**Background**

Switches and patch panels in server racks are linked by copper patch cords. The usual cord is 6 mm thick, and a full rack of them blocks the cable managers and the cooling air. We need a slim network patch cord with an RJ45 plug at each end, for 10 Gb/s data and Power over Ethernet. Volume is 500,000 cords a year.

**Goals**

- Category 6A performance, wired pin to like pin to T568B.
- Reach of 1.8 to 2.2 m between jacks.
- Cord at most 4.2 mm thick, half the cross-section of the usual one.
- Carries 90 W at up to 57 V, with up to 0.48 A in each of the eight conductors. Copper loss is at most 1 W at 20 °C.
- One fingertip frees the plug, without a tool, at 10 N or less.
- 2,500 matings.
- A plugged-in cord holds a 50 N pull.
- Drawn backwards out of a bundle, the plug does not hook on cords of 3.5 mm or more.
- The wire order can be checked by eye after termination.
- A place for a circuit number near one end.

**Constraints**

- Mates with existing RJ45 jacks to IEC 60603-7, which have no earth contact:
  - Plug body 11.68 mm wide and 6.60 mm high at mid-width, for the first 12.3 mm.
  - Eight contacts at 1.02 mm pitch in 0.56 mm slots, their edges 6.02 ± 0.13 mm from the latch face.
  - Latch 6.10 mm wide as far as its shoulders, 5.89 mm behind the front and 2.77 mm above the latch face, then 3.25 mm wide. The jack lets go at 1.47 mm.
  - The jack's latch slot narrows from 6.3 to 4.06 mm.
  - The latch may stand at most 2.34 mm ahead of the plug's front.
- Each stiff plug end at most 35 mm long overall, so that the rack door closes.
- Indoors and dry, up to 60 °C. Plug plastics to UL 94 V-0, halogen-free sheath.

The designer's answer:

**How thin the copper can be**

The jack fixes the front of the plug almost completely, so my freedom lies in the cord, the termination, the latch's root and everything behind the jack. I start with the cord, since its thickness is the reason for the product.

Two limits close in on the conductor. The loss with all eight wires at 0.48 A is 8 × 0.48² × R. For 2.0 m of 28 AWG copper (0.081 mm²), R is about 0.43 ohm and the loss 0.79 W. 30 AWG has 0.051 mm² and would lose 1.26 W, over the limit. The thickness decides the other side. Four pairs of 0.6 mm insulated wire pack into a circle of 2.41 × 1.2 = 2.9 mm, and a 0.45 mm jacket makes 3.8 mm. 26 AWG needs wire of about 0.76 mm for the same impedance, and its cord comes to 4.6 mm. So it is stranded 28 AWG.

A foil screen would help against crosstalk between cords, but these jacks give it no earth and it adds thickness. I leave it out and buy an unshielded, halogen-free cable by the reel.

**Eight wires at 1.02 mm pitch**

The contacts pierce the insulation, so that one press stroke replaces the eight soldered joints of a plug. The wires must first stand in order under the blades. In a single row, 0.7 mm channels would leave walls of 0.32 mm, and the 1.15 mm funnels that catch the wire ends would run into each other. I put the channels in two rows, 0.55 mm above and below a middle plane. Neighbouring channels are then 1.5 mm apart, with 0.8 mm of plastic between them.

A load bar with the same eight holes holds the wires at pitch while the housing goes on. Behind it a pair organiser keeps the pairs apart up to the jacket's end, 10.5 mm behind the front: orange and brown at the sides, blue and green above and below a web. The less each pair is opened, the less crosstalk.

The two rows need two contacts, a short and a long one. Their shanks are 1.0 mm wide and stand at 1.55 and 2.65 mm behind the front, so neighbours face each other only at the heads and barbs. Both are 0.35 mm phosphor bronze, with gold over nickel on the contact edge. Each has two points that end about 0.2 mm past the wire's axis, right through the strands. The head sits on the slot's floor, which sets the contact height. It is only 0.35 mm high, so the ribs between slots are 0.93 mm high on a thickness of 0.46 mm and fill well.

**A latch that bends within 2.34 mm**

To let go, the shoulders must drop from 2.77 to 1.47 mm, which is 1.30 mm. I take 1 mm as the thinnest long wall that I can count on to fill, and make the arm 1.05 mm. Rooted at the front edge, it would have 5.89 mm to bend in. Even in an even curve its strain would be 1.30 × 1.05 / 5.89² = 3.9 %, while polycarbonate stays roughly elastic only up to about 62 / 2,300 = 2.7 %. So the root moves forward. A lip stands 2.3 mm ahead of the front, and the arm rises from it on a 1.15 mm post that bends too, round a 0.65 mm radius.

The tail behind the shoulders is at least 1.3 mm thick up to its crest, so that the finger's travel reaches the shoulders instead of bending the tail. I estimate 3 N at the crest. With 14.7 mm of lever that is 44 N·mm at the arm's root, or 39 MPa on a 6.1 × 1.05 mm section. Inside the root's radius I expect a peak near 58 MPa.

A bare tail tip would hook other cords when the plug is drawn back. A hood over the tail would have to be bent at every press. I put a fixed ramp on the boot instead, 1.2 mm behind the tip, with its top 0.6 mm above the tip's underside. A 3.5 mm cord that settles in the gap meets the tip on a slope of about 43° and rides over. When pressed, the tip dips through a notch in the housing's roof.

**Holding the cord**

A pull must go from the jacket into the housing without loading the contacts. Overmoulding the plug on the cord would do it, but every cord would then go through a moulding machine twice. I hinge a bar in the housing's floor. The press swings it up 45°, and it pinches the jacket to 2.5 mm against the roof. It leans toward the nose, so a pull draws it tighter. The same stroke stakes a lug under its heel, which keeps it from swinging back.

The boot carries none of this pull. Two arms snap into windows in the housing's sides. Their barbs overlap by 0.45 mm, and over 5.55 mm of arm that strains them 3 × 1.0 × 0.45 / (2 × 5.55²) = 2.2 %, once. The ramp's foot stands in the roof's notch, so the boot seats one way up only.

The 35 mm limit leaves 12 mm of boot behind the housing. Leading the cable through a right angle at a 15 mm radius takes at least 15 mm along the plug, so no boot can do that here. I keep it to 8.2 mm, with three pairs of slots and a bell mouth.

**A million of each moulding**

All four mouldings are clear V-0 polycarbonate: the wire colours show through, and it has the stiffness for the latch. The housing's mould halves part sideways, which frees the space under the latch and the side windows. One slide from the rear forms the cavity and channels, and one from below the contact slots and the bar. The gate sits on a chamfer at the lip's foot, away from what bends. Load bar and organiser are straight pulls, with their gates on sunk flats because they have only about 0.2 mm of play. The boot's mould has two halves and a core pin. The contacts are stamped from strip in progressive dies. The circuit number goes on a bought wrap-round polyester label, 24 mm long.

Assembly: cut the cable and slide on both boots; strip it and lay the pairs in the organiser; thread the load bar and trim the wires; push on the housing until the boot snaps in; press contacts and bar in one stroke; test; wrap the label.

**Check against the brief**

- Category 6A: to be tested. Thin copper also loses more signal per metre, which counts against the channel's length.
- Pin to like pin, T568B: met.
- Reach: met, about 2.0 m.
- Thickness: met, 3.8 mm, and about 4.1 mm where the label overlaps itself.
- Power: copper loss met, 0.79 W at 20 °C. 57 V met: neighbouring contacts stand 1.02 − 0.35 = 0.67 mm apart, and air does not break down below about 330 V. Heating in bundles is to be tested.
- Finger force: to be tested; estimate 3 N.
- 2,500 matings: to be tested. The gold is 1.27 µm thick. The latch's fatigue is the greater doubt, since its peak stress is close to yield and polycarbonate is weaker at 60 °C.
- 50 N pull: not met by the sum, and the weakest point. The ledges bear on about 2.1 mm² of shoulder, at 23 MPa. But they push 2.6 mm above the post's thinnest section, and 130 N·mm there makes about 97 MPa, over yield. The latch holds only if friction on the ledges or the floor of the jack's slot keeps the shoulders from rising. Left free, I expect it to fold near 37 N. Before release, the latch must be reshaped to hold 50 N in a jack and still let go below yield, and the 3 N and the 58 MPa worked out again. The model still has the latch described above, not yet reshaped. Thicker plastic alone will not do: √(97 / 62) = 1.25 times the thickness would lift the 58 MPa to about 73. The latch in a jack and the crimp's grip also need a pull test.
- Hooking: by geometry, cords from 3.5 mm that lie across the plug ride over. Slanting cords, which could slip in beside the ramp, are to be tested.
- Wire order visible, circuit number: met.
- Jack interface: met at nominal sizes. The lip stands 2.3 mm ahead, with only 0.04 mm to spare, so it must be measured on the first mouldings; draft takes the body from 6.60 mm high at mid-width to 6.5 at its sides.
- Stiff length: met, 31.2 mm with the lip. The price is that the boot does not hold the cable to its least bend radius of 15 mm; the installer must.
- Halogen-free sheath: met by the cable chosen. V-0: to be tested, since the rating depends on thickness and the clear polycarbonate must hold it at 1 mm and less.
- Indoors at 60 °C: the latch is to be tested hot. Nothing is sealed, which a dry room allows.

design.py (build123d, millimetres) builds the pieces and their assembly, and ends with product, the parts list, where each made piece names the folder of its shop programs. Its other words: bodies: what moves as one, the first standing still; joins: how the copies of a body hold; flexible: thin and springy; cables: drawn only; order: each copy with the way it comes from, and how far; show: about six seconds of the product at work; stands: false if it is held, hung or bolted down; mounted: what a wall, door or bench holds; set: formed after fitting; in_place: wound, tied or threaded where it sits; limbs: a latch, tab or flap that bends as part of its piece; yearly: how many are made in a year; spec: the ratings, loads, sizes and flows of such a product; tools: tool points with their payload.

FILE: design.py
"""Slim Cat 6A patch cord, 2 m, with two RJ45 plugs, lying coiled with both latches up."""
from math import atan2, ceil, copysign, cos, radians, sin, tan

from build123d import *


# A plug's origin is on the cable's axis, in the housing's front face. The cable leaves along +y.
DRAFT = 0.5
PLAY, SIDE_PLAY = 0.15, 0.1  # round the pieces inside a plug

# Bought cable: Cat 6A U/UTP, four pairs of stranded 28 AWG in a halogen-free jacket
CABLE_D, JACKET_END = 3.8, 10.5
WIRE_D, PAIR_R, JACKET_SEAT, FAN = 0.6, 0.85, 4, 0.75

# Mating face: RJ45 plug to IEC 60603-7
PLUG_W, NOSE_H, REAR_H, NOSE_L = 11.68, 6.6, 7.92, 12.4
PINS, PITCH, SLOT_W, SLOT_L, CONTACT_H = 8, 1.02, 0.56, 3.3, 6.02
LATCH_W, TAIL_W, SHOULDER_Y, SHOULDER_H = 6.1, 3.25, 5.89, 2.77

# Housing
PLUG_L, EDGE_R, NOTCH_Y, NOTCH_W = 20.7, 0.4, 17, 4
AXIS_Z, STEP_L, NOSE_R, CAVITY_W, CAVITY_R, WINDOW_H = 4.3, 0.5, 0.8, 9.2, 0.3, 3.3
FRONT_CAVITY_Y, FRONT_CAVITY_H, REAR_CAVITY_Y, REAR_CAVITY_H = 4.1, 3.9, 13.6, 5.1
CHANNEL_Y, CHANNEL_D, FUNNEL_D, FUNNEL_L, STAGGER = 0.6, 0.7, 1.15, 0.35, 0.55  # two rows of wire channels
WIRE_Z = 0.6  # the wires, and the cavity round them, lie so far above the cable's axis
MOUTH_H, MOUTH_L = 1.8, 0.5  # each slot opens so far up the front face, and gathers the jack's sloping spring
ROOF = REAR_H - AXIS_Z
PIN_X = [(pin - (PINS - 1) / 2) * PITCH for pin in range(PINS)]
PIN_Z = [-STAGGER, STAGGER] * (PINS // 2)

# Latch; heights count from the roof
CREST_Y, TIP_Y = 13.7, 19.4
LIP_L, POST_T, LATCH_T = 2.3, 1.15, 1.05
LIP_DROP, LIP_R, ROOT_H, ROOT_R, SHOULDER_R = 2.8, 1.5, 1.35, 0.65, 0.3  # the root's radius is sunk into the lip
LIP_CHAMFER = 1.1  # at the lip's foot, so that the gate's vestige stays behind the lip's front
BEND_Y, BEND_R, LATCH_SWING = 0.8, 8, 16  # the arm is so curved that it lies flat under the jack's ledges
RIB_Y, KNEE_Y, KNEE_H, CREST_H, TIP_H = 1.3, 8.3, 4, 7.9, 5.2  # corners of the tail's back, which stays low as far as the jack's face
TAIL_T, TIP_T, TAIL_R = 1.6, 1, 5  # the tail is stiff, so that a finger's travel reaches the shoulders

# Crimp bar, hinged in the floor, and the lug that is staked under its heel
BAR_Y, BAR_L, BAR_W, BAR_R, BAR_SWING = 18.7, 3.8, 3.5, 0.15, 45
HINGE_T, HEEL_GAP, BAR_GAP = 0.5, 0.15, 1
LUG_L, LUG_H, LUG_LAND = 0.75, 1, 0.3

# Contact blades; their shanks stand alternately forward and back, which keeps crosstalk down
BLADE_T, BLADE_Y, HEAD_L, HEAD_H, HEAD_R = 0.35, 1.85, 2.8, 0.35, 0.3  # low heads, so that the ribs between them are low and fill
SHANK_Y, SHANK_L, SHANK_SHIFT, POINT_H, POINT_GAP, POINT_R, PIERCE = 2.1, 1, 0.55, 0.6, 0.6, 0.05, 0.3
BARB_Y, BARB, BARB_H, BITE = 0.95, 0.15, 0.6, 0.1  # each barb sinks by its bite into the end of its seat
LEAD_L, LEAD_ANGLE = 0.2, 25  # the funnel at a seat's mouth
BEVEL, POINT_T = 15, 0.15  # both faces of the points are coined to a bevel, to slip between the strands
EDGE_Z = ROOF - CONTACT_H

# Load bar and pair organiser, each drawn about the wires' middle plane
INSERT_W, INSERT_H, INSERT_R, LOAD_BAR_L = 8.75, 3.5, 0.5, 2.3
GATE_SINK, GATE_FLAT_H = 0.5, 1.3  # the gate's vestige stands on a sunk flat, clear of the housing's wall
DIVIDER_Y, DIVIDER_L, FIN_T, LANE_H, LANE_REAR_W, LANE_FRONT_W = 7.9, 1.6, 0.9, 1.6, 1.3, 2.6
LOAD_BAR_Y = FRONT_CAVITY_Y + PLAY
ORGANISER_Y = LOAD_BAR_Y + LOAD_BAR_L + PLAY

# Boot
BOOT_L, BOOT_W, NECK_L, NECK_W, END_W = 8.2, 9.9, 3.1, 9.5, 6.3
BOOT_H, BOOT_R, END_H, END_R, BOOT_BORE, BELL, SPINE_H = 6.8, 2.2, 6.4, 2.8, 4, 0.3, 2.2
FLEX_SLOTS, FLEX_Y, FLEX_PITCH, FLEX_W = 3, 24.6, 1.5, 0.4
COLLAR_W, RECESS_END, RECESS_W, RECESS_R = 5.9, 20.3, 3.8, 1
ARM_T, ARM_H, CATCH, CATCH_L, CATCH_LAND = 1, 3, 0.5, 1.4, 0.3
GUARD_Z, GUARD_R = 9, 0.5  # a ramp on the boot's back lifts other cords over the latch's tip
COLLAR_Y, COLLAR_H, ARM_X = REAR_CAVITY_Y + PLAY, REAR_CAVITY_H - 2 * PLAY, CAVITY_W / 2 - SIDE_PLAY

# Bought wrap-round label
LABEL_L = 24
LABEL_T, LABEL_R = 0.1, CABLE_D / 2

# How the cord lies; the coil's middle is the origin
LIE_Z, RUN_STEP = LABEL_R + LABEL_T, 25
PLUGS = [Pos(-116.4, -168, AXIS_Z), Pos(112.1, -169.3, AXIS_Z)]
LABEL_AT, LABEL_WAY = Vector(114.1, -74.5, LIE_Z), Vector(0, -1, 0).rotate(Axis.Z, -2.5)
COIL_START, COIL_R = 150, [111, 111.2, 112.4, 111.4, 109.6, 108.6, 109.8, 111, 109, 109, 108.8, 108.5]  # outer turn, clockwise
COIL_LIFT = [0, 0, 0.4, 2.4, 4, 4, 2.4, 0.4, 0, 0, 0, 0]  # the turns ride over the right leg
LEFT_LEG = [(-116.3, -90), (-116.2, -75), (-116, -50), (-113.6, 0), (-107.8, 29)]
RIGHT_LEG = [(88.6, 51), (102, 26.5), (111.3, 0), (115.2, -25), (114.9, -50)]

# T568B: each pair's pins, its colour, and the angle at which it leaves the jacket in the left plug
PAIRS = [((1, 2), "orange", 180), ((3, 6), "green", 270), ((4, 5), "blue", 90), ((7, 8), "brown", 0)]

ON_BASE = (Align.CENTER, Align.CENTER, Align.MIN)


def across(y, z=0):
    """The plane square to the cable, with its origin at y and z; its normal points to the nose."""
    return Plane((0, y, z), x_dir=(1, 0, 0), z_dir=(0, -1, 0))


def lengthwise(y, z):
    """The plug's middle plane, with its origin at y and z."""
    return Plane.YZ.shift_origin((0, y, z))


def wire_holes(y, depth, z=0):
    """Eight staggered holes, each with a lead-in at y."""
    with BuildPart() as holes:
        with Locations(across(y, z)), Locations(*zip(PIN_X, PIN_Z)):
            Cylinder(CHANNEL_D / 2, depth, align=ON_BASE)
            Cone(FUNNEL_D / 2, CHANNEL_D / 2, FUNNEL_L, align=ON_BASE)
    return holes.part


def housing_cavity():
    """What opens to the rear: two steps, a trough for the jacket, the notch for the latch's tip, and the wire channels."""
    with BuildPart() as cavity:
        for end, height, z in ((FRONT_CAVITY_Y, FRONT_CAVITY_H, WIRE_Z), (REAR_CAVITY_Y, REAR_CAVITY_H, 0)):
            with BuildSketch(across(PLUG_L, z)):
                RectangleRounded(CAVITY_W, height, CAVITY_R)
            extrude(amount=PLUG_L - end, taper=DRAFT)
        with BuildSketch(across(REAR_CAVITY_Y)):
            Circle(JACKET_SEAT / 2)
        extrude(amount=REAR_CAVITY_Y - JACKET_END + PLAY, taper=DRAFT)
        with BuildSketch(across(PLUG_L)):
            Rectangle(NOTCH_W, ROOF + SIDE_PLAY, align=(Align.CENTER, Align.MIN))
        extrude(amount=PLUG_L - NOTCH_Y, taper=DRAFT)
        add(wire_holes(FRONT_CAVITY_Y, FRONT_CAVITY_Y - CHANNEL_Y, WIRE_Z))
    return cavity.part


def shank_y(row):
    return SHANK_Y + copysign(SHANK_SHIFT, row)


def blade_slots():
    """Eight slots for the jack's springs, each with a funnel and a tapered seat that leads on to its wire channel."""
    floor, under, seat_l, flare = EDGE_Z + HEAD_H, ROOF - NOSE_H, SHANK_L + 2 * (BARB - BITE), 2 * LEAD_L * tan(radians(LEAD_ANGLE))
    with BuildPart() as slots:
        for x, z in zip(PIN_X, PIN_Z):
            with BuildSketch(Plane.YZ.offset(x)):
                Polygon((0, -AXIS_Z), (SLOT_L, -AXIS_Z), (SLOT_L, floor), (MOUTH_L, floor), (0, under + MOUTH_H), align=None)
            extrude(amount=SLOT_W / 2, both=True)
            for more, depth, taper in ((flare, LEAD_L, LEAD_ANGLE), (0, WIRE_Z + z - floor, DRAFT)):
                with BuildSketch(Plane((x, shank_y(z), floor))):
                    Rectangle(BLADE_T + more, seat_l + more)
                extrude(amount=depth, taper=taper)
    return slots.part


def latch():
    """A spring arm curves up from the lip to the shoulders; its stiff tail turns down, and dips into the notch when it is pressed."""
    slope = atan2(SHOULDER_H - ROOT_H, SHOULDER_Y - BEND_Y)
    neck = Vector(SHOULDER_Y + 2 * SHOULDER_R, SHOULDER_H + 2 * SHOULDER_R * tan(slope))
    throat = (neck.X, neck.Y - LATCH_T / cos(slope))
    with BuildPart() as arm:
        with BuildSketch(lengthwise(0, ROOF)):
            with BuildLine():
                root = CenterArc((POST_T + ROOT_R - LIP_L, ROOT_H - LATCH_T - ROOT_R), ROOT_R, 90, 240)
                FilletPolyline(root @ 0, (BEND_Y + LATCH_T * tan(slope / 2), ROOT_H - LATCH_T), throat, radius=BEND_R + LATCH_T)
                Line(throat, neck)
                FilletPolyline(neck, (BEND_Y, ROOT_H), (-LIP_L, ROOT_H), (-LIP_L, LIP_CHAMFER - LIP_DROP), (LIP_CHAMFER - LIP_L, -LIP_DROP), (EDGE_R, -LIP_DROP),
                               radius=(BEND_R, LIP_R, EDGE_R, EDGE_R))
                Polyline((EDGE_R, -LIP_DROP), (EDGE_R, -NOSE_R), root @ 1)
            make_face()
        extrude(amount=LATCH_W / 2)
        draft(arm.faces().sort_by(Axis.X)[1:-1], Plane.YZ, DRAFT)
        with BuildSketch(), Locations((TAIL_W / 2, SHOULDER_Y)):
            RectangleRounded(LATCH_W, LATCH_W, SHOULDER_R, align=Align.MIN)
        extrude(amount=ROOF + CREST_H, mode=Mode.SUBTRACT)
        mirror(about=Plane.YZ)
        with BuildSketch(lengthwise(0, ROOF)) as tail:
            Polygon(throat, (KNEE_Y, KNEE_H - TAIL_T), (CREST_Y, CREST_H - TAIL_T), (TIP_Y - TIP_T / 2, TIP_H - TIP_T),
                    (TIP_Y, TIP_H), (CREST_Y, CREST_H), (KNEE_Y, KNEE_H), (RIB_Y, ROOT_H), align=None)
            fillet(tail.vertices().filter_by_position(Axis.X, KNEE_Y - PLAY, NOTCH_Y), TAIL_R)
            fillet(tail.vertices().sort_by(Axis.X)[-2:], EDGE_R)
        extrude(amount=TAIL_W / 2, both=True, taper=DRAFT)
    return arm.part


def make_housing(crimped=True):
    """As moulded, the bar's back lies flush in the floor, and the sill before it is plain."""
    hinge_z = -REAR_CAVITY_H / 2 + (PLUG_L - BAR_Y) * tan(radians(DRAFT)) - HINGE_T / 2
    sill, bottom = -BAR_L - HEEL_GAP, -AXIS_Z - hinge_z
    with BuildPart() as housing:
        # Body
        with BuildSketch(Plane.YZ) as side:
            Polygon((0, ROOF), (0, ROOF - NOSE_H), (NOSE_L, ROOF - NOSE_H), (NOSE_L + STEP_L, -AXIS_Z), (PLUG_L, -AXIS_Z), (PLUG_L, ROOF), align=None)
            fillet(side.vertices().group_by(Axis.X)[0], NOSE_R)
        extrude(amount=PLUG_W / 2, both=True, taper=DRAFT)
        flanks = housing.faces().sort_by(Axis.X)
        fillet(flanks[0].edges() + flanks[-1].edges(), EDGE_R)
        add(latch())
        add([housing_cavity(), blade_slots()], mode=Mode.SUBTRACT)

        # Side windows for the boot's barbs
        with Locations((0, REAR_CAVITY_Y, 0)):
            Box(PLUG_W, CATCH_L + 2 * PLAY, WINDOW_H, align=(Align.CENTER, Align.MIN, Align.CENTER), mode=Mode.SUBTRACT)

        # Crimp bar in its window; its heel swings clear of the sill
        with BuildSketch(lengthwise(BAR_Y, hinge_z)):
            Polygon((sill, HINGE_T), (sill, bottom), (BAR_GAP, bottom), (HINGE_T, -HINGE_T / 2), (HINGE_T, HINGE_T), align=None)
        extrude(amount=BAR_W / 2 + BAR_GAP, both=True, mode=Mode.SUBTRACT)
        with BuildSketch(lengthwise(BAR_Y, hinge_z)) as bar:
            heel = Vector(-BAR_L, 0).rotate(Axis.Z, BAR_SWING)
            Polygon((0, HINGE_T / 2), (-BAR_L, HINGE_T / 2), heel, (0, 0), align=None, rotation=-BAR_SWING if crimped else -DRAFT)
            fillet(bar.vertices().sort_by(Axis.Y)[-1], BAR_R)
            Circle(HINGE_T / 2)
            Rectangle(BAR_GAP, HINGE_T, align=(Align.MIN, Align.CENTER))
        extrude(amount=BAR_W / 2, both=True)

        # The end of the crimp stroke stakes the sill's lower edge up into a lug under the heel
        if crimped:
            scoop = LUG_L * (LUG_H + LUG_LAND) / 2 / (-bottom - LUG_H)
            with BuildSketch(lengthwise(BAR_Y + sill, hinge_z)):
                Polygon((0, 0), (0, -LUG_H), (LUG_L, -LUG_LAND), (LUG_L, 0), align=None)
            extrude(amount=BAR_W / 2 + BAR_GAP, both=True)
            with Locations((0, BAR_Y + sill, hinge_z - LUG_H)):
                Box(BAR_W + 2 * BAR_GAP, scoop, LUG_H, align=(Align.CENTER, Align.MAX, Align.MAX), mode=Mode.SUBTRACT)
    return housing.part


def blade_corners(row):
    """x, y and radius round a blade: head with its contact edge on y = 0, barbed shank, and two points that pierce the wire."""
    tip, shift = WIRE_Z + row + PIERCE - EDGE_Z, shank_y(row) - BLADE_Y
    fork, flank = tip - POINT_H, SHANK_L / 2
    head = [(HEAD_L / 2, 0, HEAD_R), (HEAD_L / 2, HEAD_H, 0)]
    shank = [(flank, HEAD_H, POINT_R), (flank, BARB_Y, 0), (flank + BARB, BARB_Y + BARB, 0), (flank, BARB_Y + BARB_H, 0), (flank, fork, 0), (POINT_GAP / 2, tip, POINT_R)]
    rear, front = ([(side * x, y, r) for x, y, r in head] + [(shift + side * x, y, r) for x, y, r in shank] for side in (1, -1))
    return [*rear, (shift, fork, BLADE_T / 3), *reversed(front)]


def make_blade(row):
    corners = blade_corners(row)
    with BuildPart() as blade:
        with BuildSketch() as flat:
            Polygon(*[(x, y) for x, y, _ in corners], align=None)
            for x, y, radius in corners:
                if radius:
                    fillet(flat.vertices().sort_by_distance((x, y))[0], radius)
        extrude(amount=BLADE_T)
        tip, run = max(y for _, y, _ in corners), (BLADE_T - POINT_T) / 2 / tan(radians(BEVEL))
        with BuildSketch(Plane.YZ):
            Polygon((0, 0), (tip - run, 0), (tip, (BLADE_T - POINT_T) / 2), (tip, (BLADE_T + POINT_T) / 2), (tip - run, BLADE_T), (0, BLADE_T), align=None)
        extrude(amount=HEAD_L, both=True, mode=Mode.INTERSECT)
    return blade.part


def make_short_contact():
    return make_blade(-STAGGER)


def make_long_contact():
    return make_blade(STAGGER)


def make_load_bar():
    with BuildPart() as bar:
        with BuildSketch(across(LOAD_BAR_Y + LOAD_BAR_L)):
            RectangleRounded(INSERT_W, INSERT_H, INSERT_R)
            with Locations((INSERT_W / 2, -INSERT_H / 2)):
                Rectangle(2 * GATE_SINK, 2 * GATE_FLAT_H, mode=Mode.SUBTRACT)
        extrude(amount=LOAD_BAR_L, taper=DRAFT)
        add(wire_holes(LOAD_BAR_Y + LOAD_BAR_L, LOAD_BAR_L), mode=Mode.SUBTRACT)
    return bar.part


def middle_lanes():
    """What opens to the organiser's front: a lane above and below the web, and the room where their wires change rows."""
    rear, front = LANE_REAR_W / 2, LANE_FRONT_W / 2
    with BuildPart() as lanes:
        with BuildSketch(Plane.XY.offset(FIN_T / 2)):
            Polygon((-front, DIVIDER_Y), (front, DIVIDER_Y), (rear, DIVIDER_Y + DIVIDER_L), (-rear, DIVIDER_Y + DIVIDER_L), align=None)
        extrude(amount=INSERT_H / 2)
        mirror(about=Plane.XY)
        with Locations(across(DIVIDER_Y)):
            Box(LANE_FRONT_W + 2 * FIN_T, INSERT_H + FIN_T, DIVIDER_Y - ORGANISER_Y, align=ON_BASE)
    return lanes.part


def side_lanes():
    """What opens to the organiser's rear: a lane to each side of the divider, and the seat for the jacket's end."""
    fin_y, rear, front = DIVIDER_Y + DIVIDER_L, LANE_REAR_W / 2 + FIN_T, LANE_FRONT_W / 2 + FIN_T
    with BuildPart() as lanes:
        for width, height, end in ((PLUG_W, LANE_H, ORGANISER_Y), (JACKET_SEAT, NOSE_H, fin_y)):
            with BuildSketch(across(REAR_CAVITY_Y)):
                Rectangle(width, height)
            extrude(amount=REAR_CAVITY_Y - end, taper=DRAFT)
        with BuildSketch():
            Polygon((-front, ORGANISER_Y), (front, ORGANISER_Y), (front, DIVIDER_Y), (rear, fin_y), (-rear, fin_y), (-front, DIVIDER_Y), align=None)
        extrude(amount=LANE_H, both=True, mode=Mode.SUBTRACT)
    return lanes.part


def make_pair_organiser():
    with BuildPart() as organiser:
        with BuildSketch(across(REAR_CAVITY_Y)):
            RectangleRounded(INSERT_W + SIDE_PLAY, INSERT_H + SIDE_PLAY, INSERT_R)
            with Locations((INSERT_W / 2, INSERT_H / 2)):
                Rectangle(2 * GATE_SINK, 2 * GATE_FLAT_H, mode=Mode.SUBTRACT)
        extrude(amount=REAR_CAVITY_Y - ORGANISER_Y, taper=DRAFT)
        add([side_lanes(), middle_lanes()], mode=Mode.SUBTRACT)
    return organiser.part


def boot_bore():
    """A sliding fit on the jacket, with a bell mouth where the cable leaves."""
    with BuildPart() as bore:
        with BuildSketch(across(COLLAR_Y)):
            Circle(BOOT_BORE / 2)
        extrude(amount=COLLAR_Y - PLUG_L - BOOT_L, taper=-DRAFT)
        with Locations(across(PLUG_L + BOOT_L)):
            Cone(BOOT_BORE / 2 + BELL, BOOT_BORE / 2, 3 * BELL, align=ON_BASE)
    return bore.part


def guard():
    """The ramp behind the latch's tip. Its foot stands in the housing's notch, so the boot goes in one way up only."""
    front, rear = RECESS_END, PLUG_L + BOOT_L
    with BuildPart() as ramp:
        with BuildSketch(Plane.YZ) as side:
            Polygon((front, 0), (rear, 0), (rear, END_H / 2 - GUARD_R), (front + GUARD_Z * tan(radians(DRAFT)), GUARD_Z), align=None)
            fillet(side.vertices().sort_by(Axis.Y)[-1], GUARD_R)
        extrude(amount=TAIL_W / 2, both=True)
        with BuildSketch(across(rear)):
            Trapezoid(TAIL_W, GUARD_Z, 90 - DRAFT, align=(Align.CENTER, Align.MIN))
        extrude(amount=rear - front, mode=Mode.INTERSECT)
    return ramp.part


def make_boot():
    with BuildPart() as boot:
        # Tapered tail with its guard, slotted above and below two spines; it gives a little, and the bell mouth leads the bend
        for y, width, height, radius in ((0, BOOT_W, BOOT_H, BOOT_R), (NECK_L, NECK_W, BOOT_H, BOOT_R), (BOOT_L, END_W, END_H, END_R)):
            with BuildSketch(across(PLUG_L + y)):
                RectangleRounded(width, height, radius)
        loft(ruled=True)
        add(guard())
        for side in (1, -1):
            with BuildSketch(Plane.XY.offset(side * SPINE_H / 2)):
                with Locations(*[(0, FLEX_Y + k * FLEX_PITCH) for k in range(FLEX_SLOTS)]):
                    Rectangle(PLUG_W, FLEX_W)
            extrude(amount=side * GUARD_Z, taper=-DRAFT, mode=Mode.SUBTRACT)

        # Collar: two cheeks beside the cable, open above for the latch's tip and below for the crimp bar
        with BuildSketch(across(PLUG_L)):
            RectangleRounded(COLLAR_W, COLLAR_H, CAVITY_R)
        extrude(amount=PLUG_L - COLLAR_Y)
        with BuildSketch(), Locations((0, RECESS_END)):
            RectangleRounded(RECESS_W, RECESS_END, RECESS_R, align=(Align.CENTER, Align.MAX))
        extrude(amount=COLLAR_H / 2, both=True, mode=Mode.SUBTRACT)

        # Two snap arms, rounded at their roots
        with BuildSketch():
            Polygon((ARM_X - ARM_T, PLUG_L), (ARM_X - ARM_T, COLLAR_Y), (ARM_X - SIDE_PLAY, COLLAR_Y), (ARM_X + CATCH, COLLAR_Y + CATCH_L - CATCH_LAND),
                    (ARM_X + CATCH, COLLAR_Y + CATCH_L), (ARM_X, COLLAR_Y + CATCH_L), (ARM_X, PLUG_L), align=None)
            mirror(about=Plane.YZ)
        extrude(amount=ARM_H / 2, both=True)
        fillet([boot.edges().filter_by(Axis.Z).sort_by_distance((side * (ARM_X - ARM_T), PLUG_L, 0))[0] for side in (1, -1)], CAVITY_R)
        add(boot_bore(), mode=Mode.SUBTRACT)
    return boot.part


def make_label():
    with BuildPart() as label:
        with BuildSketch():
            Circle(LABEL_R + LABEL_T)
            Circle(LABEL_R, mode=Mode.SUBTRACT)
        extrude(amount=LABEL_L)
    return label.part

def jacket_run():
    """Places and directions along the jacket, from the left plug round the coil and through the label to the right plug."""
    left, right = (plug.position for plug in PLUGS)
    along, steps, label_end = Vector(0, 1, 0), len(COIL_R), LABEL_AT + LABEL_WAY * LABEL_L
    jacket_end, boot_end = along * JACKET_END, along * (PLUG_L + BOOT_L)
    coil = [Vector(COIL_R[k % steps] - k // steps * CABLE_D, 0, LIE_Z + COIL_LIFT[k % steps] * (k < 2 * steps)).rotate(Axis.Z, COIL_START - k * 360 / steps)
            for k in range(2 * steps + 4)]
    legs = [[(x, y, LIE_Z) for x, y in leg] for leg in (LEFT_LEG, RIGHT_LEG)]
    runs = [Line(left + jacket_end, left + boot_end),
            Spline(left + boot_end, *legs[0], *coil, *legs[1], LABEL_AT, tangents=(along, LABEL_WAY), tangent_scalars=(1, 1)),
            Line(LABEL_AT, label_end),
            Spline(label_end, right + boot_end, tangents=(LABEL_WAY, -along), tangent_scalars=(1, 1)),
            Line(right + boot_end, right + jacket_end)]
    return [(run @ (k / n), run % (k / n)) for run in runs for n in [ceil(run.length / RUN_STEP)] for k in range(n)] + [(right + jacket_end, -along)]


def stripped_end(pin, start):
    """A wire's places in a plug: from its contact through load bar and organiser to start, at the jacket's end."""
    seat = Vector(PIN_X[pin - 1], 0, PIN_Z[pin - 1])
    lane = (Vector(seat.X, 0, FAN * seat.Z), FAN * seat) if abs(start.X) > abs(start.Z) else (Vector((seat.X + start.X) / 2, 0, start.Z), start)
    ys = (shank_y(seat.Z) - POINT_GAP / 2, ORGANISER_Y - FUNNEL_L, DIVIDER_Y, DIVIDER_Y + DIVIDER_L)
    return [place + Vector(0, y, WIRE_Z) for place, y in zip((seat, seat, *lane), ys)]


def cables():
    """The jacket, and eight wires inside it from each contact of the left plug to its like in the right one."""
    def polar(radius, angle):
        return Vector(radius * cos(radians(angle)), 0, radius * sin(radians(angle)))

    def cable(d, colour, run):
        return {"d": d, "finish": f"{colour} plastic", "through": [["cord", list(place), list(way)] for place, way in run]}

    jacket = jacket_run()
    drawn = [cable(CABLE_D, "#0282ba", jacket)]
    for pins, colour, angle in PAIRS:
        for pin, side in zip(pins, (180, 0)):
            # A pair twists once in about 10 mm; here once or less over the whole length
            shares = [k / (len(jacket) - 1) for k in range(len(jacket))]
            offsets = [polar(PAIR_R, angle + 180 * s) + polar(WIRE_D / 2, side + (180 * s if angle % 180 else 90 + 360 * s)) for s in shares]
            run = [(place + way.cross(Vector(0, 0, o.X)) + Vector(0, 0, o.Z), way) for (place, way), o in zip(jacket, offsets)]
            left = [(PLUGS[0].position + p, (0, 1, 0)) for p in stripped_end(pin, offsets[0])]
            right = [(PLUGS[1].position + p, (0, -1, 0)) for p in stripped_end(pin, Vector(-offsets[-1].X, 0, offsets[-1].Z))]
            drawn.append(cable(WIRE_D, "white" if pin % 2 else colour, left + run + right[::-1]))
    return drawn


if __name__ == "__main__":
    housing, boot, load_bar, organiser = make_housing(), make_boot(), make_load_bar(), make_pair_organiser()
    short_contact, long_contact = make_short_contact(), make_long_contact()
    seats = [lengthwise(BLADE_Y, EDGE_Z).offset(x - BLADE_T / 2).location for x in PIN_X]
    assembly = Compound(children=[
        *[plug * housing for plug in PLUGS],  # Housing
        *[plug * boot for plug in PLUGS],  # Boot
        *[plug * Pos(Z=WIRE_Z) * load_bar for plug in PLUGS],  # Load bar
        *[plug * Pos(Z=WIRE_Z) * organiser for plug in PLUGS],  # Pair organiser
        *[plug * seat * short_contact for plug in PLUGS for seat in seats[0::2]],  # Short contact
        *[plug * seat * long_contact for plug in PLUGS for seat in seats[1::2]],  # Long contact
        Plane(LABEL_AT, x_dir=(0, 0, -1), z_dir=LABEL_WAY).location * make_label(),  # Label-1
    ])

ENDS = {1: "left", 2: "right"}
CONTACTS = {end: [f"{kind} contact-{(end - 1) * PINS // 2 + k + 1}" for k in range(PINS // 2) for kind in ("Short", "Long")] for end in ENDS}

product = {
    "name": "Slim Cat 6A patch cord, 28 AWG, 2 m",
    "yearly": 500000,
    "pieces": {
        "Housing": {"folder": "housing", "material": "PC V0", "finish": "clear", "set": True},
        "Boot": {"folder": "boot", "material": "PC V0", "finish": "clear"},
        "Load bar": {"folder": "load_bar", "material": "PC V0", "finish": "clear"},
        "Pair organiser": {"folder": "pair_organiser", "material": "PC V0", "finish": "clear"},
        "Short contact": {"folder": "short_contact", "material": "phosphor bronze", "finish": "gold"},
        "Long contact": {"folder": "long_contact", "material": "phosphor bronze", "finish": "gold"},
        # The label is a strip that overlaps itself and sticks to the jacket
        "Label": {"bought": "self-adhesive wrap-round cable label, 24 wide, polyester", "material": "PET", "finish": "white plastic", "flexible": True, "grams": 0.05},
    },
    "bodies": {"cord": ["Housing-1"]},  # only the limp cable links the two plugs and the label
    # Each crimp bar flattens the cable to 2.5 against the housing's roof; the cable is drawn round
    "joins": [
        *[[f"Boot-{end}", f"Housing-{end}", "snap"] for end in ENDS],
        *[[contact, f"Housing-{end}", "press"] for end in ENDS for contact in CONTACTS[end]],  # the barbs hold them
    ],
    # Post and arm bend together, and 3 N on the crest frees the jack before the tip meets the jacket; here the latch swings about a point
    "limbs": [{"name": f"{side} latch", "of": f"Housing-{end}", "box": [[-LATCH_W, BEND_Y, ROOF + 0.2], [LATCH_W, PLUG_L, ROOF + 2 * CREST_H]],
               "at": list(PLUGS[end - 1].position + (0, BEND_Y, ROOF + ROOT_H - LATCH_T / 2)), "axis": [-1, 0, 0], "range": [0, LATCH_SWING]} for end, side in ENDS.items()],
    "cables": cables(),
    # Boots, organisers and load bars are threaded on the cable, and one stroke seats a plug's contacts and sets its crimp bar
    "order": [
        {"put": [f"Boot-{end}" for end in ENDS]},
        *[{"put": [f"{piece}-{end}" for end in ENDS], "from": [0, -1, 0], "travel": PLUG_L} for piece in ("Pair organiser", "Load bar", "Housing")],
        *[{"put": CONTACTS[end], "from": [0, 0, -1], "travel": NOSE_H} for end in ENDS],
        {"put": ["Label-1"], "in_place": "wound"},
    ],
    "show": [{"move": {f"{side} latch": angle}, "seconds": 1.5} for side in ENDS.values() for angle in (LATCH_SWING, 0)],
    "stands": False, "mounted": [f"Housing-{end}" for end in ENDS],
    "spec": {
        "mates": [[f"Housing-{end}", "RJ45 plug"] for end in ENDS],
        "swap": {"pull": [0, 1, 0], "grip": "Housing-1", "release": "left latch", "tools": False},
        "amps": {"Short contact-1": 0.48, "Long contact-1": 0.48},
        "volts": 57, "watts": 90,  # Power over Ethernet, passed on and not used
        "loads": [{"on": "Housing-1", "newtons": 50, "way": [0, -1, 0],
                   "at": list(PLUGS[0].position + (0, SHOULDER_Y, ROOF + SHOULDER_H - LATCH_T / 2))}],
        "grams": 36,  # of which the cable has 32
    },
}
